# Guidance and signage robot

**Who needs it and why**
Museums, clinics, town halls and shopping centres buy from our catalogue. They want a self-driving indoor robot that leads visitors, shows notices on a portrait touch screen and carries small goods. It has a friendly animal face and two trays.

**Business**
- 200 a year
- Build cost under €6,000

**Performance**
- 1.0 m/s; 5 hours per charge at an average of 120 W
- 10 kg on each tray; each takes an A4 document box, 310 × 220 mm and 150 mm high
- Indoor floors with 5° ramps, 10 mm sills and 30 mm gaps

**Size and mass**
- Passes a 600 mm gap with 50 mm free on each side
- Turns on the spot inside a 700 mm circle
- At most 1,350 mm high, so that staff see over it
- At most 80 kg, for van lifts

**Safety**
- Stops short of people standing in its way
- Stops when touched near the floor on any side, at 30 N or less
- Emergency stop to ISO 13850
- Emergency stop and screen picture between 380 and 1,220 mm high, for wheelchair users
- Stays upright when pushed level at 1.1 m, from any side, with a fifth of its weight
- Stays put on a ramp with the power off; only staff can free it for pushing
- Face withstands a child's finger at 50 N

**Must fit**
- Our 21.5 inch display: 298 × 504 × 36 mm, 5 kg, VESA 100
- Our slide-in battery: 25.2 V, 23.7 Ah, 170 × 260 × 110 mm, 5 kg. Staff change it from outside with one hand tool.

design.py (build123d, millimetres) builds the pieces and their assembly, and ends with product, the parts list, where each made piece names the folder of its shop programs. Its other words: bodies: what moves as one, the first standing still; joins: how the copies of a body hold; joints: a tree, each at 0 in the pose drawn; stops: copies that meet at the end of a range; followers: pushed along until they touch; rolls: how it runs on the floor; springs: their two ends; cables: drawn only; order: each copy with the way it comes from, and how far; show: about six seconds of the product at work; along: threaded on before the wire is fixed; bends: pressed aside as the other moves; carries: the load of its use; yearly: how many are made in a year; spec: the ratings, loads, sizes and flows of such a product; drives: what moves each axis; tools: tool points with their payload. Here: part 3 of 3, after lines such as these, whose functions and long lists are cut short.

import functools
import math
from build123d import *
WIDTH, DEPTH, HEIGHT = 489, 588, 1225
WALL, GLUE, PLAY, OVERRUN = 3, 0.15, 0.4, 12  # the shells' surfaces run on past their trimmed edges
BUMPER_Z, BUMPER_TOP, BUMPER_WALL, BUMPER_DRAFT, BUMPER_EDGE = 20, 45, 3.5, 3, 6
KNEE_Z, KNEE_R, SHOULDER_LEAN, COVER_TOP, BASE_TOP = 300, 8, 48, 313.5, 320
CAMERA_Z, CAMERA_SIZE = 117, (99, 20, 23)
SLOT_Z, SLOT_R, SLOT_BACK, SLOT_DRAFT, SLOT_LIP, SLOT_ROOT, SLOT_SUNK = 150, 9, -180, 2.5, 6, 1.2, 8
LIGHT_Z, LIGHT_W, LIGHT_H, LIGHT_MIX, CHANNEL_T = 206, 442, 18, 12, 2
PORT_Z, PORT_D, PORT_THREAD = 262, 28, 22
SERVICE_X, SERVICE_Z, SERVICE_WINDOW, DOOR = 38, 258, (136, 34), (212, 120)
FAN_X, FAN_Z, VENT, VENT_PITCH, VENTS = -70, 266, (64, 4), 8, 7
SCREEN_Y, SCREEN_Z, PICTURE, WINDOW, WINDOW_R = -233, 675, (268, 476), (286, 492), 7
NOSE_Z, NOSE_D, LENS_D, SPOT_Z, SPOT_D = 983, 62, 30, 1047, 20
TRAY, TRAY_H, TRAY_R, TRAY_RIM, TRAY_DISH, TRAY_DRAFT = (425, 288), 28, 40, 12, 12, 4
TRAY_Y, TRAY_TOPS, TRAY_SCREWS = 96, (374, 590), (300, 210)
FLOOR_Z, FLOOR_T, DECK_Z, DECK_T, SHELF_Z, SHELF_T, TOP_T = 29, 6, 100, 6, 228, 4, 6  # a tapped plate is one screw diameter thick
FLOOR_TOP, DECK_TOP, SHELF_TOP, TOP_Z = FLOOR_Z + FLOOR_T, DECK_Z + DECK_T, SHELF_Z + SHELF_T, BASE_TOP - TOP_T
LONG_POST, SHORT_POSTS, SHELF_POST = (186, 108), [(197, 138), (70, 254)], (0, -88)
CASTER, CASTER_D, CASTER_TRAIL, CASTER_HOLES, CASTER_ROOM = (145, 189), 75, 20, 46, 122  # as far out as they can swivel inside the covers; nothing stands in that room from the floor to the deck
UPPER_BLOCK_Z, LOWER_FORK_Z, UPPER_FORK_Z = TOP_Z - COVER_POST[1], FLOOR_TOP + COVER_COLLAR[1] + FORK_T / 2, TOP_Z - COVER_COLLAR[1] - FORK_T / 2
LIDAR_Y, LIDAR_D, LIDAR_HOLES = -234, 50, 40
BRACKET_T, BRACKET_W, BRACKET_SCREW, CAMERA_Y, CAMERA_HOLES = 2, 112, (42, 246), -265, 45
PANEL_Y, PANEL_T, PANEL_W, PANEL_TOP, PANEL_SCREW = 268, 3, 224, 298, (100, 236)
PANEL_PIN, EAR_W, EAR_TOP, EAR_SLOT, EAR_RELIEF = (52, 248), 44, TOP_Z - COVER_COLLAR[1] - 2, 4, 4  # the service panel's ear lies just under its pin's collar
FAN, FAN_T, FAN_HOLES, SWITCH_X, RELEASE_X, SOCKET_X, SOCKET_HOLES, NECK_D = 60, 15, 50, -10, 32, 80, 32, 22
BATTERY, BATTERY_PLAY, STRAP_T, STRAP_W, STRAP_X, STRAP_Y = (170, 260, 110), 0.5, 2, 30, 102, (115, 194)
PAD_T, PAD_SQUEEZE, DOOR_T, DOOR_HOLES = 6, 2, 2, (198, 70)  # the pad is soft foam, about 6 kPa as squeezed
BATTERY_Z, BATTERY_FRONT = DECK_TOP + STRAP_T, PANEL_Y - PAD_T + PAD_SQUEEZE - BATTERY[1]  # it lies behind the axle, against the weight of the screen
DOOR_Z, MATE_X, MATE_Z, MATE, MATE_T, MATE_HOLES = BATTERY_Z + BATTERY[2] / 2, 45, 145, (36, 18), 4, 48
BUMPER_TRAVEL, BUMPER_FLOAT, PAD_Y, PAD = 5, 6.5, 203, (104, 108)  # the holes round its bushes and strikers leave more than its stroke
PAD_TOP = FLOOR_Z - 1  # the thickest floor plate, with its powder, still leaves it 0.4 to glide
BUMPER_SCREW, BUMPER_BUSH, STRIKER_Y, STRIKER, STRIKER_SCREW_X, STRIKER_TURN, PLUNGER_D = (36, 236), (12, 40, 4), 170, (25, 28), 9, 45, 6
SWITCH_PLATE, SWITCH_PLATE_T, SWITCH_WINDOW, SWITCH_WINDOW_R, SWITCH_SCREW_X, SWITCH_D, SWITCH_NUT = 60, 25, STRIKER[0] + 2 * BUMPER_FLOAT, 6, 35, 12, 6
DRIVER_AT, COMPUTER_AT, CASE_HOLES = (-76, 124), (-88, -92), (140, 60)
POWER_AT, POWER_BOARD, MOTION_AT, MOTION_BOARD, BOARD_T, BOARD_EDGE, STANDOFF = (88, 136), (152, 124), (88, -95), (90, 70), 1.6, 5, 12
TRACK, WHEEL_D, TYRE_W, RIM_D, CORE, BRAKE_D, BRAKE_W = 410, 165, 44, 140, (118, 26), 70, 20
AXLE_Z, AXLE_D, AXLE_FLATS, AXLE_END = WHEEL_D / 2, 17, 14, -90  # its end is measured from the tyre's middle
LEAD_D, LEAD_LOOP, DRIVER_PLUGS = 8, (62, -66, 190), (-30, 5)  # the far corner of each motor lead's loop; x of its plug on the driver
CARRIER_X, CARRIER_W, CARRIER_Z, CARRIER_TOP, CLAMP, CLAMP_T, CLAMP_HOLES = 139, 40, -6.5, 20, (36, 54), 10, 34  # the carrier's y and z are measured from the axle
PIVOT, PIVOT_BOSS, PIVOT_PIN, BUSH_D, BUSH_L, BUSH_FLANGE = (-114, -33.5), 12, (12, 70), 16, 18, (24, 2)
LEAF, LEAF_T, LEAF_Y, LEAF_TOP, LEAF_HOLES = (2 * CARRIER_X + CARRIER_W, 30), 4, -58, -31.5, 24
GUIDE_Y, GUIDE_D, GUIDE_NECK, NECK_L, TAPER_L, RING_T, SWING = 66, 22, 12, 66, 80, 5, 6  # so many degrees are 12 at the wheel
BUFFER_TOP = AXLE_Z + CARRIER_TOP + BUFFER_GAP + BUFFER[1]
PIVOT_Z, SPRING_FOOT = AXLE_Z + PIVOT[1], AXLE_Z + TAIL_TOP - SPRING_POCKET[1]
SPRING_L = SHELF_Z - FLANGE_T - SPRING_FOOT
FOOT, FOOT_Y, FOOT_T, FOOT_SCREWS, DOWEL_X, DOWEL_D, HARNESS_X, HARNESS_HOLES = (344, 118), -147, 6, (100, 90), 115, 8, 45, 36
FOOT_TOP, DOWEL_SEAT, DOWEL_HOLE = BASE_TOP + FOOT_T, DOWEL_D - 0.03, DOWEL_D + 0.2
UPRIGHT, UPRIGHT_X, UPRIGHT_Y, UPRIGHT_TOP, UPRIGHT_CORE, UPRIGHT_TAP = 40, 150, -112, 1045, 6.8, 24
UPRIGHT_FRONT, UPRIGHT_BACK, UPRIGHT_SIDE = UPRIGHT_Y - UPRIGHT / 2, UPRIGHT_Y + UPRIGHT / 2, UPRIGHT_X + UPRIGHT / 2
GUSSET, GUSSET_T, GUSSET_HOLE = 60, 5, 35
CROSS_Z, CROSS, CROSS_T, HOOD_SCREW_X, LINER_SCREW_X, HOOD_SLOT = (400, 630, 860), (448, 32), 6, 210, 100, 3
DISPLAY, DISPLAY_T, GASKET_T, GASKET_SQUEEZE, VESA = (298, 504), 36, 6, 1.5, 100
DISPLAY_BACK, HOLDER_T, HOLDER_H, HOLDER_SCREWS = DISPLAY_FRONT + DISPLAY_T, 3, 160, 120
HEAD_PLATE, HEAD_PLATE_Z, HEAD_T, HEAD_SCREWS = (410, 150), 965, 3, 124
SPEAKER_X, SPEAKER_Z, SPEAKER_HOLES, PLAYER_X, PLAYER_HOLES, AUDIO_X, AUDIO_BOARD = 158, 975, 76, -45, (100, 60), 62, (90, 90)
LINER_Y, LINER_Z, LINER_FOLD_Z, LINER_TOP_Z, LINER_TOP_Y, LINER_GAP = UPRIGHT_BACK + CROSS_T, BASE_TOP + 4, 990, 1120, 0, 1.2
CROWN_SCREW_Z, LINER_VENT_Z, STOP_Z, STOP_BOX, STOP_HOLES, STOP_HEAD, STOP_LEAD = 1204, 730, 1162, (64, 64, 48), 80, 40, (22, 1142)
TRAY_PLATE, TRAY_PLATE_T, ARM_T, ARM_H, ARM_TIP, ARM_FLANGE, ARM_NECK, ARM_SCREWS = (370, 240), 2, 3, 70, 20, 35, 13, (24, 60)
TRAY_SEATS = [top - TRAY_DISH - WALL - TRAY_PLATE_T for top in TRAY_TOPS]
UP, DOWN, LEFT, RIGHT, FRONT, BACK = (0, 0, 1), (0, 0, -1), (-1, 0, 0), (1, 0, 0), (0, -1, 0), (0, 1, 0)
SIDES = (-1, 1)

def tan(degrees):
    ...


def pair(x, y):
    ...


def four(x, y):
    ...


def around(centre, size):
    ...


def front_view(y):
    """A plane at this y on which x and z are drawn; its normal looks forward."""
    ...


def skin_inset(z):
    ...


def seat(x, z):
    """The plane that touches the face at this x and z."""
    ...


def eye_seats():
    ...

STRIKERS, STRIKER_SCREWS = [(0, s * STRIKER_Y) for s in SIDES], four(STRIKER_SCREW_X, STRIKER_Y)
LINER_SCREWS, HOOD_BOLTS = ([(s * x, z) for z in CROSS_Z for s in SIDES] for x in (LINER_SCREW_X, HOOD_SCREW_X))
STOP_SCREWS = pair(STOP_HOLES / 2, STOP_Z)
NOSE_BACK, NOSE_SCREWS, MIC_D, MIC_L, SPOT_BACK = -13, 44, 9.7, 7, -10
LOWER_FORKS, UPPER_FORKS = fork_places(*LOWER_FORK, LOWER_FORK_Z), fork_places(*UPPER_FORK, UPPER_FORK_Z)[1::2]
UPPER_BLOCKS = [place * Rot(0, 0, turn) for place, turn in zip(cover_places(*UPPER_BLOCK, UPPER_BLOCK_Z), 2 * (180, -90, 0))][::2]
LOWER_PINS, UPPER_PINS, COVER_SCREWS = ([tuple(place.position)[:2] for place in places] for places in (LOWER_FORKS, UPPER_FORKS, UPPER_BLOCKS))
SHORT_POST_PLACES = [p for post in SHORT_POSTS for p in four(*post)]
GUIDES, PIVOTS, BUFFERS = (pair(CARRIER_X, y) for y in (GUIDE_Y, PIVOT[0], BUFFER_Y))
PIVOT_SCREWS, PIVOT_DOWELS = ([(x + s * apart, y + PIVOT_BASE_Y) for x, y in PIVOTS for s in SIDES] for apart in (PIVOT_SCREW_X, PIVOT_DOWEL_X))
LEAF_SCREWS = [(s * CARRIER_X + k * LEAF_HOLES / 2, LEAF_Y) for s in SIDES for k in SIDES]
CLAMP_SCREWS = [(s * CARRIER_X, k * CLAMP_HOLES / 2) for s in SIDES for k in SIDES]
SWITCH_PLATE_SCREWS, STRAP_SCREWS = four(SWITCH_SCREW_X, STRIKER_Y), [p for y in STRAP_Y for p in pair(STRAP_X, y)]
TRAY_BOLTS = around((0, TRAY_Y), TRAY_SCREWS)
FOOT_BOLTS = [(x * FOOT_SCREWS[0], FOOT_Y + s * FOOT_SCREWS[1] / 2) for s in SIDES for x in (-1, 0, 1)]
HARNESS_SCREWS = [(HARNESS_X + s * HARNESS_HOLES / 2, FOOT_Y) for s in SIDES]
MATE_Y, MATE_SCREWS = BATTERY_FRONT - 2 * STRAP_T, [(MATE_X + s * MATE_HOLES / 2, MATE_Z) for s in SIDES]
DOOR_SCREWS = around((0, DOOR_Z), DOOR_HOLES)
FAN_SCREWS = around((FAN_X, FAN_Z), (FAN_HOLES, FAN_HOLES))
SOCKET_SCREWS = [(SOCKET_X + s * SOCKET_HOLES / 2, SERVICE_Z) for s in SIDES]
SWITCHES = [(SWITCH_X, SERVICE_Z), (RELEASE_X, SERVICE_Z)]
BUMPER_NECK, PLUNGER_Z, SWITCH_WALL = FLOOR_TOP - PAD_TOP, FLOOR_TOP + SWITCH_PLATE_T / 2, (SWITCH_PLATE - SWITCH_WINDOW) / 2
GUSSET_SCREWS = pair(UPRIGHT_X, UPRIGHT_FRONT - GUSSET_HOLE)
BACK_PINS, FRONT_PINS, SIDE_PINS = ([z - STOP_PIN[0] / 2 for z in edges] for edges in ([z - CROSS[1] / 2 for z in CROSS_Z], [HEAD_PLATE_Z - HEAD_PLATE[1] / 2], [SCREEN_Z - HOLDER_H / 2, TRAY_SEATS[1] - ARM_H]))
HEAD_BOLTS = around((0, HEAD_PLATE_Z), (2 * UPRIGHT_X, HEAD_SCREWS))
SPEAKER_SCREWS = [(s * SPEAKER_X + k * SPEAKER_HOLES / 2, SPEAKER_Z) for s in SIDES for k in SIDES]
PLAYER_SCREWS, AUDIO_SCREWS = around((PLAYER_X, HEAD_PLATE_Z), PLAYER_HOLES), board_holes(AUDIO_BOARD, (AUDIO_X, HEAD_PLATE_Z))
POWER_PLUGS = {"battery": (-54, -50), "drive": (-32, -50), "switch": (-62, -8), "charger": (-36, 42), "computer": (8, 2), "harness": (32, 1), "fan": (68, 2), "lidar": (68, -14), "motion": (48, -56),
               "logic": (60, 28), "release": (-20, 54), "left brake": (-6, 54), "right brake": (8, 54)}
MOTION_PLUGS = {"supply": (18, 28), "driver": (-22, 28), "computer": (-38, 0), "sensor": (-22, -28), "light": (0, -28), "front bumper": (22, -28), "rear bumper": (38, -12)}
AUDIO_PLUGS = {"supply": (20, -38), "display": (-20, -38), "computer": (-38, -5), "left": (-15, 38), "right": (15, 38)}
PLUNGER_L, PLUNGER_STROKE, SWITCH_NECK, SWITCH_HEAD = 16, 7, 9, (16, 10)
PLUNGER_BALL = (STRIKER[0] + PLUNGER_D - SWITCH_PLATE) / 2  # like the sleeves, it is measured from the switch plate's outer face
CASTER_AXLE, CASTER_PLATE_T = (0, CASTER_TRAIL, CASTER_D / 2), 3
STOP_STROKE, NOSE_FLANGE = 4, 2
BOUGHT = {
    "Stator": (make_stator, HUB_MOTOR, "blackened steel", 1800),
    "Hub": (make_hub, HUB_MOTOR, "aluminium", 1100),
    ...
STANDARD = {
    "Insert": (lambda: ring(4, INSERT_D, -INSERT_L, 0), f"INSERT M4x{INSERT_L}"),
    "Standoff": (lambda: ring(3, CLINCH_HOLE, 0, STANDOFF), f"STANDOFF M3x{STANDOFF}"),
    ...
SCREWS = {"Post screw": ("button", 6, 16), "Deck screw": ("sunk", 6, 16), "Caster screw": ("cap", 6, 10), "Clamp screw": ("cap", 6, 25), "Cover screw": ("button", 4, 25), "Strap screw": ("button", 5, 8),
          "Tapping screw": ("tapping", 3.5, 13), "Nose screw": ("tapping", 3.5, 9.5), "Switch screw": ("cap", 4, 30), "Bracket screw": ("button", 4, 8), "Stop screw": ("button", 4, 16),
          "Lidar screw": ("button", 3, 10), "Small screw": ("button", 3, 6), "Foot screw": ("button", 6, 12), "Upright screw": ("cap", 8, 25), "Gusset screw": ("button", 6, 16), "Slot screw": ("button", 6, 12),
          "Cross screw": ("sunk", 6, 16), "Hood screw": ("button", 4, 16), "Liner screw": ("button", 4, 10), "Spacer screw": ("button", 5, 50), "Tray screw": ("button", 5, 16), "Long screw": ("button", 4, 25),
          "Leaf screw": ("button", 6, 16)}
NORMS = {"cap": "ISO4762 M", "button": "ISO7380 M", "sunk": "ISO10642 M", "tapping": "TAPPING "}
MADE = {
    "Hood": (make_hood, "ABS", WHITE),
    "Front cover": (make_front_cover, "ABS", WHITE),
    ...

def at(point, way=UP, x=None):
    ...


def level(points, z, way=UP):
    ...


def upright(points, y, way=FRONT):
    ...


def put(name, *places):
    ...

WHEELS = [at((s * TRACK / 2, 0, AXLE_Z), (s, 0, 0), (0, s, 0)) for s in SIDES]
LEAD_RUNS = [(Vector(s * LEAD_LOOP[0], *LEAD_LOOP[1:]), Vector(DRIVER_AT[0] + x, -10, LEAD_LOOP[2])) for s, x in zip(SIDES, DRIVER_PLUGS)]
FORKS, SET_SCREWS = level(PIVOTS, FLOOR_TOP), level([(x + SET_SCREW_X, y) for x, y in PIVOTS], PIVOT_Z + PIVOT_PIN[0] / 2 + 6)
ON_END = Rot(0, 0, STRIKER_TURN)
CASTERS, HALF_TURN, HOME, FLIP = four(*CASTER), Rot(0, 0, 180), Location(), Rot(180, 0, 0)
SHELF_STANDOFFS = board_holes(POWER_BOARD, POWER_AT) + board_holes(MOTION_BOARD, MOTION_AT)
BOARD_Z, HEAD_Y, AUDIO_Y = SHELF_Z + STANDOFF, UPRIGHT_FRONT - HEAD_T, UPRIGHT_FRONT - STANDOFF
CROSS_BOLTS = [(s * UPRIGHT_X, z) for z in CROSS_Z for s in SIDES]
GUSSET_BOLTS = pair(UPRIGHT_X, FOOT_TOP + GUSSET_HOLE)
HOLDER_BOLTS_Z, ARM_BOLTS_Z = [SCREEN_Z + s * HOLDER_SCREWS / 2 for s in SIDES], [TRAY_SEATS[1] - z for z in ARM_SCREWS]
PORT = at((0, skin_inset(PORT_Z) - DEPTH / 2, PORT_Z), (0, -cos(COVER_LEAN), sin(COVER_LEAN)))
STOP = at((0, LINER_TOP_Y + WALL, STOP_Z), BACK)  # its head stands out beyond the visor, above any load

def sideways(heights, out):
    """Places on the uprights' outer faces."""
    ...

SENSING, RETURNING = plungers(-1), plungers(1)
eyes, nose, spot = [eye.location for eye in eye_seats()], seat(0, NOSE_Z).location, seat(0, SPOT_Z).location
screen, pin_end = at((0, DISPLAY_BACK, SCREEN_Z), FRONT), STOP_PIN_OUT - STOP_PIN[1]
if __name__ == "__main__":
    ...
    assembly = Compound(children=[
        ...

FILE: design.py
        *put("Post screw", level([*four(*LONG_POST), *SHORT_POST_PLACES, SHELF_POST, *PIVOT_SCREWS, *GUIDES], FLOOR_Z, DOWN), level([*GUIDES, SHELF_POST], SHELF_TOP), level(four(*LONG_POST), BASE_TOP), level(BUFFERS, SHELF_TOP)),  # Post screw
        *put("Deck screw", level(SHORT_POST_PLACES, DECK_TOP)),  # Deck screw
        *put("Lead clip", [at(a + (b - a) * 0.4, UP, b - a) for a, b in LEAD_RUNS]),  # Lead clip
        *put("Stator", WHEELS),  # Stator
        *put("Hub", WHEELS),  # Hub
        *put("Tyre", WHEELS),  # Tyre
        *put("Carrier", level(pair(CARRIER_X, 0), AXLE_Z)),  # Carrier
        *put("Clamp plate", level(pair(CARRIER_X, 0), AXLE_Z - AXLE_FLATS / 2 - CLAMP_T)),  # Clamp plate
        *put("Clamp screw", level(CLAMP_SCREWS, AXLE_Z - AXLE_FLATS / 2 - CLAMP_T, DOWN)),  # Clamp screw
        *put("Guide bush", [at((x + s * CARRIER_W / 2, y, PIVOT_Z), (s, 0, 0)) for x, y in PIVOTS for s in SIDES]),  # Guide bush
        *put("Pivot block", FORKS),  # Pivot block
        *put("Pivot pin", [at((x - PIVOT_PIN[1] / 2, y, PIVOT_Z), RIGHT) for x, y in PIVOTS]),  # Pivot pin
        *put("Set screw", SET_SCREWS),  # Set screw
        *put("Roll leaf", Pos(0, 0, AXLE_Z + LEAF_TOP - LEAF_T)),  # Roll leaf
        *put("Leaf screw", level(LEAF_SCREWS, AXLE_Z + LEAF_TOP - LEAF_T, DOWN)),  # Leaf screw
        *put("Stop ring", level(GUIDES, FLOOR_TOP)),  # Stop ring
        *put("Buffer post", level(BUFFERS, BUFFER_TOP)),  # Buffer post
        *put("Buffer", level(BUFFERS, BUFFER_TOP)),  # Buffer
        *put("Wheel spring", level(GUIDES, SPRING_FOOT)),  # Wheel spring
        *put("Spring seat", level(GUIDES, SHELF_Z)),  # Spring seat
        *put("Caster plate", level(CASTERS, 0)),  # Caster plate
        *put("Caster fork", level(CASTERS, 0)),  # Caster fork
        *put("Caster wheel", [place * at(CASTER_AXLE, RIGHT) for place in level(CASTERS, 0)]),  # Caster wheel
        *put("Caster screw", level([p for centre in CASTERS for p in around(centre, (CASTER_HOLES, CASTER_HOLES))], DECK_Z - CASTER_PLATE_T, DOWN)),  # Caster screw
        *put("Battery tray", HOME),  # Battery tray
        *put("Battery socket", at((MATE_X, MATE_Y, MATE_Z), FRONT)),  # Battery socket
        *put("Battery", Pos(0, BATTERY_FRONT, BATTERY_Z)),  # Battery
        *put("Battery strap", level([(0, y) for y in STRAP_Y], BATTERY_Z)),  # Battery strap
        *put("Strap screw", level(STRAP_SCREWS, BATTERY_Z + STRAP_T), level(pair(*PANEL_SCREW), DECK_TOP + PANEL_T)),  # Strap screw
        *put("Battery door", at((0, PANEL_Y, DOOR_Z), BACK)),  # Battery door
        *put("Battery pad", at((0, PANEL_Y, DOOR_Z), FRONT)),  # Battery pad
        *put("Bumper", HOME),  # Bumper
        *put("Bumper bush", level(four(*BUMPER_SCREW), PAD_TOP)),  # Bumper bush
        *put("Striker", [place * ON_END for place in level(STRIKERS, PAD_TOP)]),  # Striker
        *put("Switch plate", [place * ON_END for place in level(STRIKERS, FLOOR_TOP)]),  # Switch plate
        *put("Bumper switch", SENSING),  # Bumper switch
        *put("Switch plunger", [place * Pos(0, 0, PLUNGER_BALL) for place in SENSING]),  # Switch plunger
        *put("Return plunger", RETURNING),  # Return plunger
        *put("Return pin", [place * Pos(0, 0, PLUNGER_BALL) for place in RETURNING]),  # Return pin
        *put("Switch nut", SENSING, RETURNING),  # Switch nut
        *put("Switch screw", level(SWITCH_PLATE_SCREWS, FLOOR_TOP + SWITCH_PLATE_T)),  # Switch screw
        *put("Lidar", Pos(0, LIDAR_Y, DECK_TOP)),  # Lidar
        *put("Lidar screw", level(pair(LIDAR_HOLES / 2, LIDAR_Y), DECK_Z, DOWN)),  # Lidar screw
        *put("Camera bracket", HOME),  # Camera bracket
        *put("Depth camera", at((0, CAMERA_Y, CAMERA_Z), FRONT)),  # Depth camera
        *put("Slot liner", Pos(0, 0, SLOT_Z)),  # Slot liner
        *put("Tapping screw", level(STRIKER_SCREWS + four(*BUMPER_SCREW), PAD_TOP - BUMPER_WALL, DOWN)),  # Tapping screw
        *put("Service panel", HOME),  # Service panel
        *put("Fan", at((FAN_X, PANEL_Y - PANEL_T, FAN_Z), FRONT)),  # Fan
        *put("Main switch", at((SWITCH_X, PANEL_Y, SERVICE_Z), BACK)),  # Main switch
        *put("Release switch", at((RELEASE_X, PANEL_Y, SERVICE_Z), BACK)),  # Release switch
        *put("Charge socket", at((SOCKET_X, PANEL_Y, SERVICE_Z), BACK)),  # Charge socket
        *put("Motor driver", Pos(*DRIVER_AT, SHELF_TOP)),  # Motor driver
        *put("Computer", Pos(*COMPUTER_AT, SHELF_TOP)),  # Computer
        *put("Power board", Pos(*POWER_AT, BOARD_Z)),  # Power board
        *put("Motion board", Pos(*MOTION_AT, BOARD_Z)),  # Motion board
        *put("Harness socket", Pos(HARNESS_X, FOOT_Y, BASE_TOP)),  # Harness socket
        *put("Harness plug", Pos(HARNESS_X, FOOT_Y, BASE_TOP)),  # Harness plug
        *put("Front cover", HOME),  # Front cover
        *put("Rear cover", HALF_TURN),  # Rear cover
        *put("Lower block", LOWER_FORKS),  # Lower block
        *put("Upper fork", UPPER_FORKS),  # Upper fork

        *put("Cover pin", level(LOWER_PINS, FLOOR_TOP), level([*UPPER_PINS, PANEL_PIN], TOP_Z, DOWN)),  # Cover pin
        *put("Upper block", UPPER_BLOCKS),  # Upper block
        *put("Cover post", level(COVER_SCREWS, TOP_Z, DOWN)),  # Cover post
        *put("Cover screw", level(COVER_SCREWS, BASE_TOP)),  # Cover screw
        *put("Long screw", upright(FAN_SCREWS, PANEL_Y, BACK)),  # Long screw
        *put("Fan nut", upright(FAN_SCREWS, PANEL_Y - PANEL_T - FAN_T), upright(STOP_SCREWS, LINER_TOP_Y)),  # Fan nut
        *put("Light diffuser", HOME),  # Light diffuser
        *put("Light channel", HOME),  # Light channel
        *put("LED strip", HOME),  # LED strip
        *put("Range sensor", PORT),  # Range sensor
        *put("Foot plate", Pos(0, 0, BASE_TOP)),  # Foot plate
        *put("Dowel", level(pair(DOWEL_X, FOOT_Y), TOP_Z), level(PIVOT_DOWELS, FLOOR_Z)),  # Dowel
        *put("Foot screw", level(FOOT_BOLTS, FOOT_TOP), level(GUSSET_SCREWS, FOOT_TOP + GUSSET_T)),  # Foot screw
        *put("Upright", level(pair(UPRIGHT_X, UPRIGHT_Y), FOOT_TOP)),  # Upright
        *put("Upright screw", level(pair(UPRIGHT_X, UPRIGHT_Y), BASE_TOP, DOWN)),  # Upright screw
        *put("Slot nut", upright(GUSSET_BOLTS + HEAD_BOLTS, UPRIGHT_FRONT), upright(CROSS_BOLTS, UPRIGHT_BACK, BACK), sideways(HOLDER_BOLTS_Z + ARM_BOLTS_Z, 0)),  # Slot nut
        *put("Stop pin", upright([p for z in BACK_PINS for p in pair(UPRIGHT_X, z)], UPRIGHT_BACK + pin_end, BACK), upright(pair(UPRIGHT_X, *FRONT_PINS), UPRIGHT_FRONT - pin_end), sideways(SIDE_PINS, pin_end)),  # Stop pin
        *put("Corner bracket", level(pair(UPRIGHT_X, UPRIGHT_FRONT), FOOT_TOP)),  # Corner bracket
        *put("Gusset screw", upright(GUSSET_BOLTS, UPRIGHT_FRONT - GUSSET_T)),  # Gusset screw
        *put("Cross member", upright([(0, z) for z in CROSS_Z], UPRIGHT_BACK, BACK)),  # Cross member
        *put("Cross screw", upright(CROSS_BOLTS, LINER_Y, BACK)),  # Cross screw
        *put("Display carrier", HOME),  # Display carrier
        *put("Display chassis", screen),  # Display chassis
        *put("Display panel", screen),  # Display panel
        *put("Display gasket", screen * Pos(0, 0, DISPLAY_T)),  # Display gasket
        *put("Head plate", front_view(UPRIGHT_FRONT).location),  # Head plate
        *put("Display computer", at((PLAYER_X, HEAD_Y, HEAD_PLATE_Z), FRONT)),  # Display computer
        *put("Audio board", at((AUDIO_X, AUDIO_Y, HEAD_PLATE_Z), FRONT)),  # Audio board
        *put("Speaker", upright(pair(SPEAKER_X, SPEAKER_Z), HEAD_Y)),  # Speaker
        *put("Left arm", Pos(0, 0, TRAY_SEATS[1])),  # Left arm
        *put("Right arm", Pos(0, 0, TRAY_SEATS[1])),  # Right arm
        *put("Slot screw", upright(HEAD_BOLTS, HEAD_Y), sideways(HOLDER_BOLTS_Z, HOLDER_T), sideways(ARM_BOLTS_Z, ARM_T)),  # Slot screw
        *put("Hood", HOME),  # Hood
        *put("Eye", eyes),  # Eye
        *put("Nose", nose),  # Nose
        *put("Face camera", nose * Pos(0, 0, NOSE_BACK)),  # Face camera
        *put("Nose screw", [nose * place for place in level(pair(NOSE_SCREWS / 2, 0), NOSE_BACK - NOSE_FLANGE, DOWN)]),  # Nose screw
        *put("Microphone port", spot),  # Microphone port
        *put("Microphone", spot),  # Microphone
        *put("Hood block", [at((x, UPRIGHT_BACK, z), BACK, (x, 0, 0)) for x, z in HOOD_BOLTS]),  # Hood block
        *put("Crown block", HOME),  # Crown block
        *put("Hood screw", upright(HOOD_BOLTS, LINER_Y + WALL, BACK)),  # Hood screw
        *put("Rear liner", HOME),  # Rear liner
        *put("Liner screw", upright(LINER_SCREWS, LINER_Y + WALL, BACK), at((0, LINER_TOP_Y + WALL, CROWN_SCREW_Z), BACK)),  # Liner screw
        *put("Stop switch", STOP),  # Stop switch
        *put("Stop button", STOP * Pos(0, 0, STOP_BOX[2])),  # Stop button
        *put("Stop screw", upright(STOP_SCREWS, LINER_TOP_Y + WALL + 3, BACK)),  # Stop screw
        *put("Tray spacer", level(TRAY_BOLTS, BASE_TOP)),  # Tray spacer
        *put("Tray plate", [Pos(0, TRAY_Y, z) for z in TRAY_SEATS]),  # Tray plate
        *put("Tray", [Pos(0, TRAY_Y, z) for z in TRAY_TOPS]),  # Tray
        *put("Spacer screw", level(TRAY_BOLTS, TRAY_TOPS[0] - TRAY_DISH)),  # Spacer screw
        *put("Tray screw", level(TRAY_BOLTS, TRAY_TOPS[1] - TRAY_DISH)),  # Tray screw
        *put("Tray nut", level(TRAY_BOLTS, TRAY_SEATS[1] - ARM_T, DOWN)),  # Tray nut
        *put("Insert", level(COVER_SCREWS, UPPER_BLOCK_Z), upright(HOOD_BOLTS, UPRIGHT_BACK, BACK), at((0, LINER_TOP_Y, CROWN_SCREW_Z), BACK)),  # Insert
        *put("Standoff", level(SHELF_STANDOFFS, SHELF_Z), upright(AUDIO_SCREWS, UPRIGHT_FRONT)),  # Standoff
        *put("Ring nut", PORT * FLIP * Pos(0, 0, WALL + GLUE), upright(SWITCHES, PANEL_Y - PANEL_T)),  # Ring nut
        *put("Bracket screw", level(pair(BRACKET_SCREW[0], -BRACKET_SCREW[1]), DECK_TOP + BRACKET_T), level(around(DRIVER_AT, CASE_HOLES) + around(COMPUTER_AT, CASE_HOLES), SHELF_TOP + 3), upright(around((0, SCREEN_Z), (VESA, VESA)), DISPLAY_BACK + HOLDER_T, BACK), upright(DOOR_SCREWS, PANEL_Y + DOOR_T, BACK)),  # Bracket screw
        *put("Small screw", upright(pair(CAMERA_HOLES / 2, CAMERA_Z), CAMERA_Y + BRACKET_T, BACK), upright(SOCKET_SCREWS, PANEL_Y + 2, BACK), level(HARNESS_SCREWS, BASE_TOP + 2), level(SHELF_STANDOFFS, BOARD_Z + BOARD_T), upright(AUDIO_SCREWS, AUDIO_Y - BOARD_T), upright(SPEAKER_SCREWS + PLAYER_SCREWS, HEAD_Y - 2), upright(MATE_SCREWS, MATE_Y - MATE_T)),  # Small screw
    ])


# ================================================================ how it goes together
def c(name, first=1, last=None):
    """The copies of a piece from first to last."""
    return [f"{name}-{k}" for k in range(first, (last or first) + 1)]


def step(copies, way=None, travel=40):
    return {"put": copies, "from": list(way), "travel": travel} if way else {"put": copies}


def group(name, *steps):
    return {"group": name, "steps": list(steps)}


def drive_steps(n):
    """One hub motor on its carrier, and the carrier in its fork."""
    return [
        group(f"carrier {n}", step(c("Carrier", n)), step(c("Guide bush", 2 * n - 1), LEFT, 25), step(c("Guide bush", 2 * n), RIGHT, 25)),
        group(f"drive {n}", step(c("Pivot block", n)), step([f"@carrier {n}"], UP, 50), step(c("Pivot pin", n), RIGHT, 80), step(c("Set screw", n), UP, 15),
              step(c("Stator", n) + c("Hub", n) + c("Tyre", n), DOWN, 140), step(c("Clamp plate", n), DOWN, 90), step(c("Clamp screw", 2 * n - 1, 2 * n), DOWN, 100)),
        step([f"@drive {n}"], UP, 320), step(c("Post screw", 12 + 2 * n, 13 + 2 * n), DOWN),
    ]


def spring_steps(n, s):
    """The stop, the guide and the spring of the carrier on side s."""
    return [step(c("Stop ring", n), (-s, 0, 0), 40), step(c("Guide post", n), UP, 300), step(c("Post screw", 17 + n), DOWN), step(c("Wheel spring", n), UP, 260), step(c("Spring seat", n), UP, 100)]


def switch_steps(n):
    """With the bumper held centred, each plunger is screwed in until its ball touches the striker, and locked by its nut."""
    steps = []
    for places, sleeve, ball, nuts in ((SENSING, "Bumper switch", "Switch plunger", 0), (RETURNING, "Return plunger", "Return pin", 4)):
        for k in (2 * n - 1, 2 * n):
            out = tuple(places[k - 1].z_axis.direction)
            steps += [group(f"{sleeve} {k}", step(c(sleeve, k) + c(ball, k)), step(c("Switch nut", nuts + k), tuple(-Vector(out)), 30)), step([f"@{sleeve} {k}"], out, 25)]
    return [group(f"switches {n}", step(c("Switch plate", n)), *steps), step([f"@switches {n}"], UP, 100)]


def caster_steps(*numbers):
    return [step(c("Caster plate", n) + c("Caster fork", n) + c("Caster wheel", n), DOWN, 20) for n in numbers] + [step(c("Caster screw", 4 * numbers[0] - 3, 4 * numbers[1]), DOWN, 120)]


def block_steps(kind, first, last, insert, way):
    """Each block takes its insert aside."""
    return [group(f"{kind} {k}", step(c(kind, k)), step(c("Insert", insert + k), way, 15)) for k in range(first, last + 1)]


def bonded(blocks, ways):
    return [step([block], way, 60) for block, way in zip(blocks, ways)]


inward_of = lambda x, z: tuple(-seat(x, z).z_dir)
ORDER = [
    step(c("Floor plate")), step(c("Cover pin", 1, 6) + c("Dowel", 3, 6), UP, 20), step(c("Long post", 1, 4) + c("Short post", 1, 8) + c("Shelf post"), UP, 20), step(c("Post screw", 1, 13), DOWN),
    *drive_steps(1), *drive_steps(2), {"put": c("Roll leaf"), "path": [[0, 200, 0], [0, 0, 300]]}, step(c("Leaf screw", 1, 4), DOWN), *spring_steps(1, -1), *spring_steps(2, 1),
    group("bumper", step(c("Bumper")), step(c("Striker", 1, 2), UP), step(c("Tapping screw", 1, 4), DOWN)),
    step(["@bumper"], DOWN, 80), step(c("Bumper bush", 1, 4), UP, 100), step(c("Tapping screw", 5, 8), DOWN), *switch_steps(1), *switch_steps(2), step(c("Switch screw", 1, 4), UP, 100),
    group("depth camera", step(c("Camera bracket")), step(c("Depth camera"), FRONT), step(c("Small screw", 1, 2), BACK)),
    group("front deck", step(c("Caster deck")), *caster_steps(1, 2), step(["@depth camera"], UP), step(c("Bracket screw", 1, 2), UP), step(c("Lidar"), UP), step(c("Lidar screw", 1, 2), DOWN, 120)),
    step(["@front deck"], UP, 320),
    group("rear deck", step(c("Caster deck", 2)), *caster_steps(3, 4)),
    step(["@rear deck"], UP, 320), step(c("Deck screw", 1, 8), UP, 230),
    group("service panel", step(c("Service panel")), step(c("Fan"), FRONT), step(c("Long screw", 1, 4), BACK), step(c("Fan nut", 1, 4), FRONT), step(c("Main switch") + c("Release switch"), BACK, 50), step(c("Ring nut", 2, 3), FRONT), step(c("Charge socket"), BACK), step(c("Small screw", 3, 4), BACK)),
    group("battery tray", step(c("Battery tray")), step(c("Battery socket"), FRONT), step(c("Small screw", 27, 28), FRONT)),
    step(["@battery tray"], UP, 220), step(c("Battery strap", 1, 2), UP, 220), step(["@service panel"], UP, 220), step(c("Strap screw", 1, 6), UP, 220),
    group("shelf", step(c("Shelf")), step(c("Standoff", 1, 8) + c("Lead clip", 1, 2) + c("Buffer post", 1, 2), DOWN, 20), step(c("Post screw", 27, 28), UP), step(c("Buffer", 1, 2), DOWN),
          step(c("Motor driver") + c("Computer"), UP, 20), step(c("Bracket screw", 3, 10), UP, 60), step(c("Power board") + c("Motion board"), UP, 60), step(c("Small screw", 7, 14), UP, 60)),
    step(["@shelf"], UP, 220), step(c("Post screw", 20, 22), UP, 110),
    group("top deck", step(c("Top deck")), step(c("Dowel", 1, 2), UP, 20), step(c("Cover post", 1, 3) + c("Cover pin", 7, 10), DOWN, 20), step(c("Harness socket"), UP), step(c("Small screw", 5, 6), UP)),
    step(["@top deck"], UP), step(c("Post screw", 23, 26), UP, 70),
    group("upper frame", step(c("Foot plate")), step(c("Upright", 1, 2), UP), step(c("Upright screw", 1, 2), DOWN), step(c("Slot nut", 1, 20), UP, 720),
          step(c("Stop pin", 1, 6), BACK), step(c("Stop pin", 7, 8), FRONT), step(c("Stop pin", 9, 10), LEFT), step(c("Stop pin", 11, 12), RIGHT), step(c("Corner bracket", 1, 2), FRONT, 80), step(c("Foot screw", 7, 8), UP, 70), step(c("Gusset screw", 1, 2), FRONT, 90),
          step(c("Cross member", 1, 3), BACK), step(c("Cross screw", 1, 6), BACK), step(c("Left arm"), LEFT, 60), step(c("Right arm"), RIGHT, 60), step(c("Slot screw", 9, 10), LEFT, 70), step(c("Slot screw", 11, 12), RIGHT, 70)),
    step(["@upper frame"], UP, 70), step(c("Foot screw", 1, 6), UP, 30), step(c("Harness plug"), UP),
    group("head plate", step(c("Head plate")), step(c("Standoff", 9, 12), BACK, 20), step(c("Display computer") + c("Speaker", 1, 2), FRONT), step(c("Small screw", 19, 26), FRONT, 60), step(c("Audio board"), FRONT, 60), step(c("Small screw", 15, 18), FRONT, 60)),
    step(["@head plate"], FRONT, 200), step(c("Slot screw", 1, 4), FRONT, 200),
    group("display", step(c("Display chassis") + c("Display panel")), step(c("Display gasket"), FRONT, 20), step(c("Display carrier"), BACK), step(c("Bracket screw", 11, 14), BACK, 120)),
    step(["@display"], FRONT, 220), step(c("Slot screw", 5, 6), LEFT, 90), step(c("Slot screw", 7, 8), RIGHT, 90),
    *block_steps("Hood block", 1, 6, 3, BACK), *block_steps("Crown block", 1, 1, 9, BACK),
    group("nose", step(c("Nose")), step(c("Face camera"), inward_of(0, NOSE_Z)), step(c("Nose screw", 1, 2), inward_of(0, NOSE_Z))),
    group("microphone", step(c("Microphone port")), step(c("Microphone"), inward_of(0, SPOT_Z), 15)),
    group("hood", step(c("Hood")), *[step(c("Eye", n), tuple(eye.z_dir), 20) for n, eye in enumerate(eye_seats(), 1)], step(["@nose"], inward_of(0, NOSE_Z), 60), step(["@microphone"], inward_of(0, SPOT_Z), 60),
          *[step([f"@Hood block {k}"], BACK, 240) for k in range(1, 7)], step(["@Crown block 1"], DOWN, 60)),
    group("liner", step(c("Rear liner")), step(c("Stop switch") + c("Stop button"), BACK), step(c("Stop screw", 1, 2), BACK, 80), step(c("Fan nut", 5, 6), FRONT)),
    step(["@liner"], BACK, 440), step(c("Liner screw", 1, 6), BACK, 400),
    step(c("Tray spacer", 1, 4), UP), step(c("Tray plate"), UP, 60), step(c("Tray"), UP, 60), step(c("Spacer screw", 1, 4), UP, 70), step(c("Tray plate", 2), UP, 60), step(c("Tray", 2), UP, 60), step(c("Tray screw", 1, 4), UP, 60), step(c("Tray nut", 1, 4), DOWN),
    step(["@hood"], FRONT, 420), step(c("Hood screw", 1, 6) + c("Liner screw", 7), BACK, 400),
    group("door", step(c("Battery door")), step(c("Battery pad"), FRONT, 20)),
    step(c("Battery"), BACK, 300), step(["@door"], BACK, 40), step(c("Bracket screw", 15, 18), BACK, 40),
    # The covers go on last, so each comes off alone while the robot stands.
    *block_steps("Upper block", 1, 3, 0, UP), group("light", step(c("Light channel")), step(c("LED strip"), FRONT, 140)),
    group("front cover", step(c("Front cover")), *bonded(c("Lower block", 1, 3), (RIGHT, BACK, LEFT)), *bonded(["@Upper block 1", "Upper fork-1", "@Upper block 2"], (RIGHT, BACK, LEFT)),
          step(c("Slot liner"), BACK, 300), step(c("Light diffuser"), BACK, 300), step(["@light"], BACK, 300), step(c("Range sensor"), tuple(PORT.z_axis.direction)), step(c("Ring nut"), tuple(-PORT.z_axis.direction), 300)),
    group("rear cover", step(c("Rear cover")), *bonded(c("Lower block", 4, 6), (LEFT, FRONT, RIGHT)), *bonded(["Upper fork-2", "@Upper block 3", "Upper fork-3"], (LEFT, FRONT, RIGHT))),
    step(["@front cover"], FRONT, 320), step(["@rear cover"], BACK, 320), {"put": c("Cover screw", 1, 3), "path": [[0, 0, 100], [0, 400, 0]]},
]

BODIES, JOINTS, STOPS, SPRINGS, DRIVES, JOINS, ROLLING = {"frame": []}, [], [], [], [], [], []
for n, (s, side) in enumerate(zip(SIDES, ("left", "right")), 1):
    two, lift, wheel = (2 * n - 1, 2 * n), f"{side} suspension", f"{side} wheel"
    one = lambda *names: [f"{name}-{n}" for name in names]
    BODIES[lift] = one("Carrier", "Clamp plate", "Stator") + c("Guide bush", *two) + c("Clamp screw", *two) + c("Leaf screw", *two)
    BODIES[wheel] = one("Hub", "Tyre")
    # A wheel rises over a sill and drops into a groove, while the casters carry the body; on level ground the floor holds it at 0.
    JOINTS += [{"name": lift, "type": "hinge", "on": "frame", "moves": lift, "at": [*PIVOTS[n - 1], PIVOT_Z], "axis": RIGHT, "range": [-SWING, SWING], "holds_by": "load"},
               {"name": wheel, "type": "hinge", "on": lift, "moves": wheel, "at": [s * TRACK / 2, 0, AXLE_Z], "axis": RIGHT}]
    STOPS += [{"joint": lift, "at": k * SWING, "between": one("Carrier", stop)} for k, stop in zip(SIDES, ("Stop ring", "Buffer"))]
    SPRINGS.append({"copy": f"Wheel spring-{n}", "from": [lift, [*GUIDES[n - 1], SPRING_FOOT]], "to": ["frame", [*GUIDES[n - 1], SPRING_FOOT + SPRING_L]]})
    DRIVES.append({"joint": wheel, "by": one("Stator", "Hub"), "rated": 5, "peak": 15, "speed": 695, "brake": True})  # 1.0 m/s
    ROLLING.append([wheel, f"Tyre-{n}"])
    JOINS += [[f"Lead clip-{n}", "Shelf-1", "glue"], *[[f"Guide bush-{k}", f"Carrier-{n}", "press"] for k in two], [*one("Stop ring", "Guide post"), "press"]]
SPRINGS.append({"copy": "Roll leaf-1", **{end: [f"{side} suspension", [s * CARRIER_X, LEAF_Y, AXLE_Z + LEAF_TOP - LEAF_T / 2]] for end, side, s in zip(("from", "to"), ("left", "right"), SIDES)}})
for n, (x, y) in enumerate(CASTERS, 1):
    swivel, wheel = f"swivel {n}", f"caster {n}"
    BODIES[swivel], BODIES[wheel] = c("Caster fork", n), c("Caster wheel", n)
    JOINTS += [{"name": swivel, "type": "hinge", "on": "frame", "moves": swivel, "at": [x, y, DECK_Z - 10], "axis": UP},
               {"name": wheel, "type": "hinge", "on": swivel, "moves": wheel, "at": [x, y + CASTER_TRAIL, CASTER_D / 2], "axis": RIGHT}]
    ROLLING.append([wheel, f"Caster wheel-{n}"])
BODIES["bumper"], BODIES["stop button"] = c("Bumper") + c("Striker", 1, 2) + c("Bumper bush", 1, 4) + c("Tapping screw", 1, 8), c("Stop button")
JOINTS += [{"name": "bumper", "type": "slide", "on": "frame", "moves": "bumper", "at": [0, 0, PAD_TOP], "axis": BACK, "range": [-BUMPER_TRAVEL, BUMPER_TRAVEL]},
           {"name": "stop button", "type": "slide", "on": "frame", "moves": "stop button", "at": list(STOP.position), "axis": FRONT, "range": [0, STOP_STROKE], "holds_by": c("Stop button") + c("Stop switch")}]
STOPS += [{"joint": "bumper", "at": s * BUMPER_TRAVEL, "between": c("Bumper") + c("Floor plate")} for s in SIDES]
FOLLOWERS = []
for ball, places in (("Switch plunger", SENSING), ("Return pin", RETURNING)):
    for n, place in enumerate(places, 1):
        plunger = f"{ball.lower()} {n}"
        BODIES[plunger] = c(ball, n)
        JOINTS.append({"name": plunger, "type": "slide", "on": "frame", "moves": plunger, "at": list(place.position), "axis": list(place.z_axis.direction), "range": [0, BUMPER_FLOAT]})
        FOLLOWERS.append({"joint": plunger, "between": c(ball, n) + c("Striker", (n + 1) // 2), "toward": -1})

BLOCKS = c("Upper block", 1, 3) + c("Hood block", 1, 6) + c("Crown block")
SHELLS = {"Front cover-1": BLOCKS[:2] + c("Lower block", 1, 3) + c("Upper fork"), "Rear cover-1": BLOCKS[2:3] + c("Lower block", 4, 6) + c("Upper fork", 2, 3), "Hood-1": BLOCKS[3:]}
JOINS += [[block, shell, "glue"] for shell, blocks in SHELLS.items() for block in blocks]
JOINS += [[insert, block, "press"] for insert, block in zip(c("Insert", 1, 10), BLOCKS)]  # drawn at the hole's size; the knurl stands over that and is melted in with a hot tip
JOINS += [[post, "Floor plate-1" if k < 6 else "Top deck-1", "press"] for k, post in enumerate(c("Cover pin", 1, 10) + c("Cover post", 1, 3))]
JOINS += [[part, "Hood-1", "glue"] for part in c("Eye", 1, 2) + c("Nose") + c("Microphone port")]
JOINS += [[f"{a}-1", f"{b}-1", "glue"] for a, b in (("Microphone", "Microphone port"), ("Slot liner", "Front cover"), ("Light diffuser", "Front cover"), ("Light channel", "Light diffuser"), ("LED strip", "Light channel"), ("Battery pad", "Battery door"), ("Display gasket", "Display chassis"))]
JOINS += [[standoff, "Shelf-1" if k < 8 else "Head plate-1", "press"] for k, standoff in enumerate(c("Standoff", 1, 12))]  # self-clinching; head and undercut are not drawn
JOINS += [[dowel, "Top deck-1" if k < 2 else "Floor plate-1", "press"] for k, dowel in enumerate(c("Dowel", 1, 6))]
JOINS += [[stop, f"Upright-{n}", "press"] for stop, n in zip(c("Stop pin", 1, 12), 4 * [1, 2] + [1, 1, 2, 2])]


# ================================================================ cables
def lead(d, *corners, finish="black rubber", body="frame", riding=None):
    """A cable along straight runs, with bends of 3.2 diameters. Its first points, as many as riding, are on body."""
    corners = [Vector(p) for p in corners]
    ways = [(b - a).normalized() for a, b in zip(corners, corners[1:])]
    points = [(corners[0], ways[0])]
    for corner, a, b in zip(corners[1:], ways, ways[1:]):
        reach = 3.2 * d * tan(a.get_angle(b) / 2)
        points += [(corner - a * reach, a), (corner + b * reach, b)]
    points.append((corners[-1], ways[-1]))
    return {"d": d, "finish": finish, "through": [[body if k < (riding or len(points)) else "frame", [round(v, 1) for v in p], [round(v, 3) for v in way]] for k, (p, way) in enumerate(points)]}


def plug(centre, place, height):
    """The pad of a board on the shelf, and the point above it where its cable turns."""
    x, y = centre[0] + place[0], centre[1] + place[1]
    return (x, y, BOARD_Z + BOARD_T), (x, y, height)


def power(name, height):
    return plug(POWER_AT, POWER_PLUGS[name], height)


def motion(name, height):
    return plug(MOTION_AT, MOTION_PLUGS[name], height)


def audio(name, y):
    x, z = AUDIO_X + AUDIO_PLUGS[name][0], HEAD_PLATE_Z + AUDIO_PLUGS[name][1]
    return (x, AUDIO_Y - BOARD_T, z), (x, y, z)


def port(centre, x, y, out, rise=0):
    """A port on the side of a case on the shelf, the point before it."""
    x, y, z = centre[0] + x, centre[1] + y, SHELF_TOP + 17
    return [(x, y, z), (x, y + out, z)] + [(x, y + out, rise)] * bool(rise)


def player(x, side, out):
    y, z = HEAD_Y - 15, HEAD_PLATE_Z + side * 42.5
    return (PLAYER_X + x, y, z), (PLAYER_X + x, y, z + side * out)


def riser(k):
    """One of the three cables from the harness plug, tied side by side to the right upright."""
    x, y = UPRIGHT_X - UPRIGHT / 2 - 3, UPRIGHT_Y + 6 * k
    return (HARNESS_X, FOOT_Y + 5 * k, BASE_TOP + 40), (HARNESS_X, FOOT_Y + 5 * k, BASE_TOP + 80), (x, y, BASE_TOP + 160), (x, y, CROSS_Z[2] - 70)


def local(place, *points):
    return [(place * Pos(p)).position for p in points]


def motor_leads(s, side, x):
    """The motor's lead lies in a loop ahead of the axle and the brake's above it, which take up the spring travel."""
    (beside, front, high), body, brake = LEAD_LOOP, f"{side} suspension", s * (TRACK - TYRE_W - BRAKE_W - 4) / 2
    *plugged, over = port(DRIVER_AT, x, -58, -10 - DRIVER_AT[1] + 58, high)
    loop = [(s * (TRACK / 2 + AXLE_END), 0, AXLE_Z), (s * beside, 0, AXLE_Z), (s * beside, front, AXLE_Z), (s * beside, front, high), over]
    return [lead(LEAD_D, *loop, *plugged[::-1], body=body, riding=3),
            lead(3.5, (brake, 0, AXLE_Z + BRAKE_D / 2), (brake, 0, 145), (s * CARRIER_X, -22, 158), (s * 95, 12, 175), (s * 95, 12, 265), (77 + 5 * s, 40, 265), (77 + 5 * s, 160, 265), *power(f"{side} brake", 265)[::-1], body=body, riding=2)]


def bumper_leads(zone, left, right, *way):
    """From the motion board along way to the right switch at one end, and on from that to the left one."""
    r, top = SWITCH_HEAD[0] / 2, SWITCH_NECK + SWITCH_HEAD[1]
    (a,), (b,), (turn, head) = local(right, (0, r, top - 5)), local(left, (0, r, top - 5)), local(right, (0, 0, top + 62), (0, 0, top))
    over, loop = [(turn.X, turn.Y, way[-1][2])] * (way[-1][2] > PLUNGER_Z), Vector(0, 0, 14)
    return [lead(3, *motion(f"{zone} bumper", way[0][2]), *way, *over, turn, head), lead(3, a, a + loop, b + loop, b)]


# Rails
#   25.2 V, battery 40 A: main fuse 30 A on the power board and main switch on the service panel. The charger (29.4 V, 7 A) feeds the battery's side of the switch
#       through a diode and a fuse of 10 A, so its socket is dead. Its plug bridges the third pole to minus, and the motion board then keeps the drives off.
#   25.2 V drive, 25 A: through two stop relays in series to the motor driver. Each coil is fed through one contact of the stop switch and one of the release switch,
#       and is switched by the motion board. A switched precharge fills the driver through 47 ohm; its own timer ends it within 1.5 s, and a resettable fuse of 0.2 A backs that.
#       At each start, with both relays open, the point between them must be dead before the precharge (or the first has welded) and during it (or the second has),
#       and the driver must come up in time (or it is shorted). While the drives are off, 2.2 kilohm empty the driver.
#       After the stop button it waits for a reset at the screen. With the upper unit off, the chain is open.
#   25.2 V brakes, 0.7 A: from the stop switch's second contact, switched by the motion board. Without it both brakes hold.
#       The release switch, turned by its key, cuts both relay coils and feeds the brakes from that same contact, so that the robot can be pushed;
#       the stop button and the main switch still apply them. The motion board sees the chain open and the brakes live, and has the driver free the wheels up to walking pace.
#   25.2 V computer, 1.6 A, fuse 4 A.  25.2 V hood, 1.8 A, fuse 4 A, through the harness plug to the audio board.
#   25.2 V control, fuse 3 A: stop circuit, the driver's logic, and the converters for 12 V, 0.5 A (lidar, fan) and 5 V, 1 A (motion board, LED strip, range sensor).
#   12 V hood, 2.2 A: display, display computer.  5 V hood, 1.3 A: two amplifiers.  Both converters are on the audio board.
# Loads
#   Each motor (1 N m/A: 5 A rated, 15 A peak; both at peak and full speed draw 24 A) with its Hall sensors, encoder and thermistor: one axis of the driver,
#       one lead through the axle with phase cores of 1.5 mm2.  Each brake: its own lead to the power board.
#   Bumper switches: the front two in series to the driver's forward limit input, the rear two to its reverse limit input; the motion board reads both loops and can bridge neither.
#       A touch stops travel toward it, and the robot backs off with the other end still guarded. The driver is set to 0.1 m/s in reverse, where no sensor looks.
#   Lidar and depth camera: the computer's ports.  Range sensor and motor driver: the motion board's RS-485 bus.  LED strip: the motion board.
#   Face camera, microphone and touch screen: the display computer.  Speakers: the audio board.  Stop switch: the harness, four cores.
# Each cable is drawn as one sheath from pad to pad, without its cores, its loose plug and its ties
RED, GREY = "red rubber", "grey rubber"
CAMERA_PORT, LIDAR_PORT = (-CAMERA_SIZE[0] / 2 - 7, CAMERA_Y - 7, CAMERA_Z), (LIDAR_Y + LIDAR_D / 2 + 5, DECK_TOP + 14)
DISPLAY_PORT, FAN_Y = (DISPLAY_BACK - 10, SCREEN_Z + 219), PANEL_Y - PANEL_T - FAN_T / 2
STRIP_Y = skin_inset(LIGHT_Z + LIGHT_H / 2 + 3) + 2 * WALL + GLUE + LIGHT_MIX + 2 - DEPTH / 2
behind = lambda x, y, high, depth: [(x, y, high), (x, y, SERVICE_Z), (x, PANEL_Y - depth, SERVICE_Z)]
CABLES = [
    lead(7, (MATE_X, MATE_Y - 11, MATE_Z + MATE[1] / 2), (MATE_X, MATE_Y - 11, 292), *power("battery", 292)[::-1], finish=RED),  # battery
    lead(7, *power("switch", 304), *behind(SWITCH_X, 208, 304, 36), finish=RED),  # main switch
    lead(6, *power("charger", 300), *behind(SOCKET_X, 222, 300, 22), finish=RED),  # charge socket
    lead(4, *power("release", 284), *behind(RELEASE_X, 215, 284, 36)),  # brakes' release switch
    lead(7, *power("drive", 302), *port(DRIVER_AT, 45, -58, -27, 302)[::-1], finish=RED),  # motor driver's power
    lead(3, *power("logic", 292), (60, 200, 292), *port(DRIVER_AT, 10, 58, 18, 292)[::-1]),  # its logic supply
    *motor_leads(-1, "left", DRIVER_PLUGS[0]), *motor_leads(1, "right", DRIVER_PLUGS[1]),  # motors, encoders and brakes
    lead(4, *power("computer", 282), *port(COMPUTER_AT, 40, 57.5, 14, 282)[::-1]),  # computer's supply
    lead(6, *power("harness", 272), (84, -60, 272), (HARNESS_X + 4, FOOT_Y, 272), (HARNESS_X + 4, FOOT_Y, BASE_TOP - 20)),  # hood's supply and stop circuit
    lead(3, *power("fan", 278), (162, 232, 278), (-28, 232, 278), (-28, FAN_Y, 278), (FAN_X + FAN / 2, FAN_Y, 278)),  # fan
    lead(3, *power("lidar", 264), (156, -170, 264), (156, -170, 190), (4, -170, 190), (4, -170, LIDAR_PORT[1]), (4, *LIDAR_PORT)),  # lidar's supply
    lead(5, *power("motion", 262), *motion("supply", 262)[::-1]),  # motion board's supply, commands and senses
    *bumper_leads("front", *SENSING[:2], (110, -166, 268), (110, -166, 150)),  # bumper switches
    *bumper_leads("rear", *SENSING[2:], (102, -18, 284), (102, -18, PLUNGER_Z)),
    lead(3, *motion("computer", 296), *port(COMPUTER_AT, 10, 57.5, 14, 296)[::-1], finish=GREY),  # serial line to the computer
    lead(4, *motion("driver", 309), *port(DRIVER_AT, 40, 58, 14, 309)[::-1], finish=GREY),  # RS-485 and both limits to the motor driver
    lead(3, *motion("sensor", PORT_Z), (66, -205, PORT_Z), (-110, -205, PORT_Z), (-110, -232, PORT_Z), *local(PORT, (0, 0, -52), (0, 0, -24)), finish=GREY),  # range sensor, with a loop for taking the cover off
    lead(3, *motion("light", 254), (88, -205, 254), (88, -205, LIGHT_Z), (-110, -205, LIGHT_Z), (-110, -227, LIGHT_Z), (0, -240, LIGHT_Z), (0, STRIP_Y, LIGHT_Z)),  # LED strip, likewise
    lead(4, *port(COMPUTER_AT, 5, -57.5, -20, LIDAR_PORT[1]), (-4, -169.5, LIDAR_PORT[1]), (-4, *LIDAR_PORT), finish=GREY),  # lidar's data
    lead(4, *port(COMPUTER_AT, -45, -57.5, -20, CAMERA_Z), (-92, *CAMERA_PORT[1:]), CAMERA_PORT, finish=GREY),  # depth camera
    lead(5, *port(COMPUTER_AT, 30, -57.5, -34), (HARNESS_X - 5, -183.5, 268), (HARNESS_X - 5, FOOT_Y, 268), (HARNESS_X - 5, FOOT_Y, BASE_TOP - 20), finish=GREY),  # network to the harness socket
    lead(5, *riser(-1), (82, -172, 860), *audio("supply", -172)[::-1]),  # audio board's supply
    lead(5, *riser(0), (90, -135, 830), *player(-24, -1, 70)[::-1], finish=GREY),  # network to the display computer
    lead(4, *riser(1)[:-1], (*riser(1)[-1][:2], UPRIGHT_TOP), (STOP_LEAD[0], -50, STOP_LEAD[1]), (STOP_LEAD[0], LINER_TOP_Y + WALL, STOP_LEAD[1]), finish="yellow rubber"),  # stop switch
    lead(4, *audio("display", -172), (10, DISPLAY_PORT[0], HEAD_PLATE_Z - 38), (10, *DISPLAY_PORT)),  # display's supply
    lead(4, *audio("computer", -172), (24, -165, 895), *player(24, -1, 28)[::-1]),  # display computer's supply and sound
    lead(5, *player(0, 1, 26), (-10, DISPLAY_PORT[0], HEAD_PLATE_Z + 68.5), (-10, *DISPLAY_PORT), finish=GREY),  # video and touch
    lead(3, *audio("left", -180), (-112, -180, 993), (-112, -155, 993), (29 - SPEAKER_X, -155, 993)),  # left speaker
    lead(3, *audio("right", -165), (SPEAKER_X - 29, -165, 1000)),  # right speaker
    lead(3, *player(24, 1, 105), (10, -185, 1112), (10, -200, 1000), *local(seat(0, NOSE_Z).location, (0, 0, -55), (0, 0, NOSE_BACK - 12)), finish=GREY),  # face camera, with a loop for taking the hood off
    *[lead(1.2, *player(-24 + k, 1, 105), (k - 30, -185, 1112), (k - 30, -195, 1010), *local(seat(0, SPOT_Z).location, (k, 0, -35), (k, 0, SPOT_BACK)), finish=colour) for k, colour in ((-2, RED), (2, "black rubber"))],  # microphone, likewise
]

product = {
    "name": "Guidance and signage robot",
    "yearly": 200,
    "pieces": {
        **{name: {"folder": name.lower().replace(" ", "_"), "material": material, "finish": finish} for name, (_, material, finish) in MADE.items()},
        **{name: {"bought": sold_as, "finish": finish, "grams": grams, **({"threads": threads[0]} if threads else {})} for name, (_, sold_as, finish, grams, *threads) in BOUGHT.items()},
        **{name: {"bought": standard} for name, (_, standard) in STANDARD.items()},
        **{name: {"bought": f"{NORMS[head]}{size}x{length}"} for name, (head, size, length) in SCREWS.items()},
    },
    "bodies": BODIES,
    "joins": JOINS,
    "joints": JOINTS,
    "stops": STOPS,
    "springs": SPRINGS,
    "followers": FOLLOWERS,
    "bends": [[f"Buffer-{n}", f"Carrier-{n}"] for n in (1, 2)],
    "drives": DRIVES,
    "rolls": {"along": FRONT, "wheels": ROLLING},
    "tools": [{"on": f"Tray-{n}", "at": [0, TRAY_Y, z - TRAY_DISH], "payload_kg": 10} for n, z in enumerate(TRAY_TOPS, 1)],
    "carries": [{"on": [tray], "newtons": 100} for tray in c("Tray", 1, 2)],
    "cables": CABLES,
    "order": ORDER,
    "show": [
        {"light": True, "seconds": 0.5},
        {"move": {"roll": 600}, "seconds": 1.8},
        {"move": {"roll": 640, "left suspension": 4, "right suspension": 4}, "seconds": 0.6},
        {"move": {"bumper": BUMPER_TRAVEL, "left suspension": 0, "right suspension": 0}, "seconds": 0.3},
        {"move": {"bumper": 0, **{f"swivel {n}": 180 for n in range(1, 5)}}, "seconds": 0.8},
        {"move": {"roll": 440}, "seconds": 2, "steady": True},
    ],
    "spec": {"size": [WIDTH, DEPTH, HEIGHT], "grams": 72000, "volts": 25.2, "watts": 120, "run_hours": 5, "mates": [["Display carrier-1", "VESA 100"]]},
}
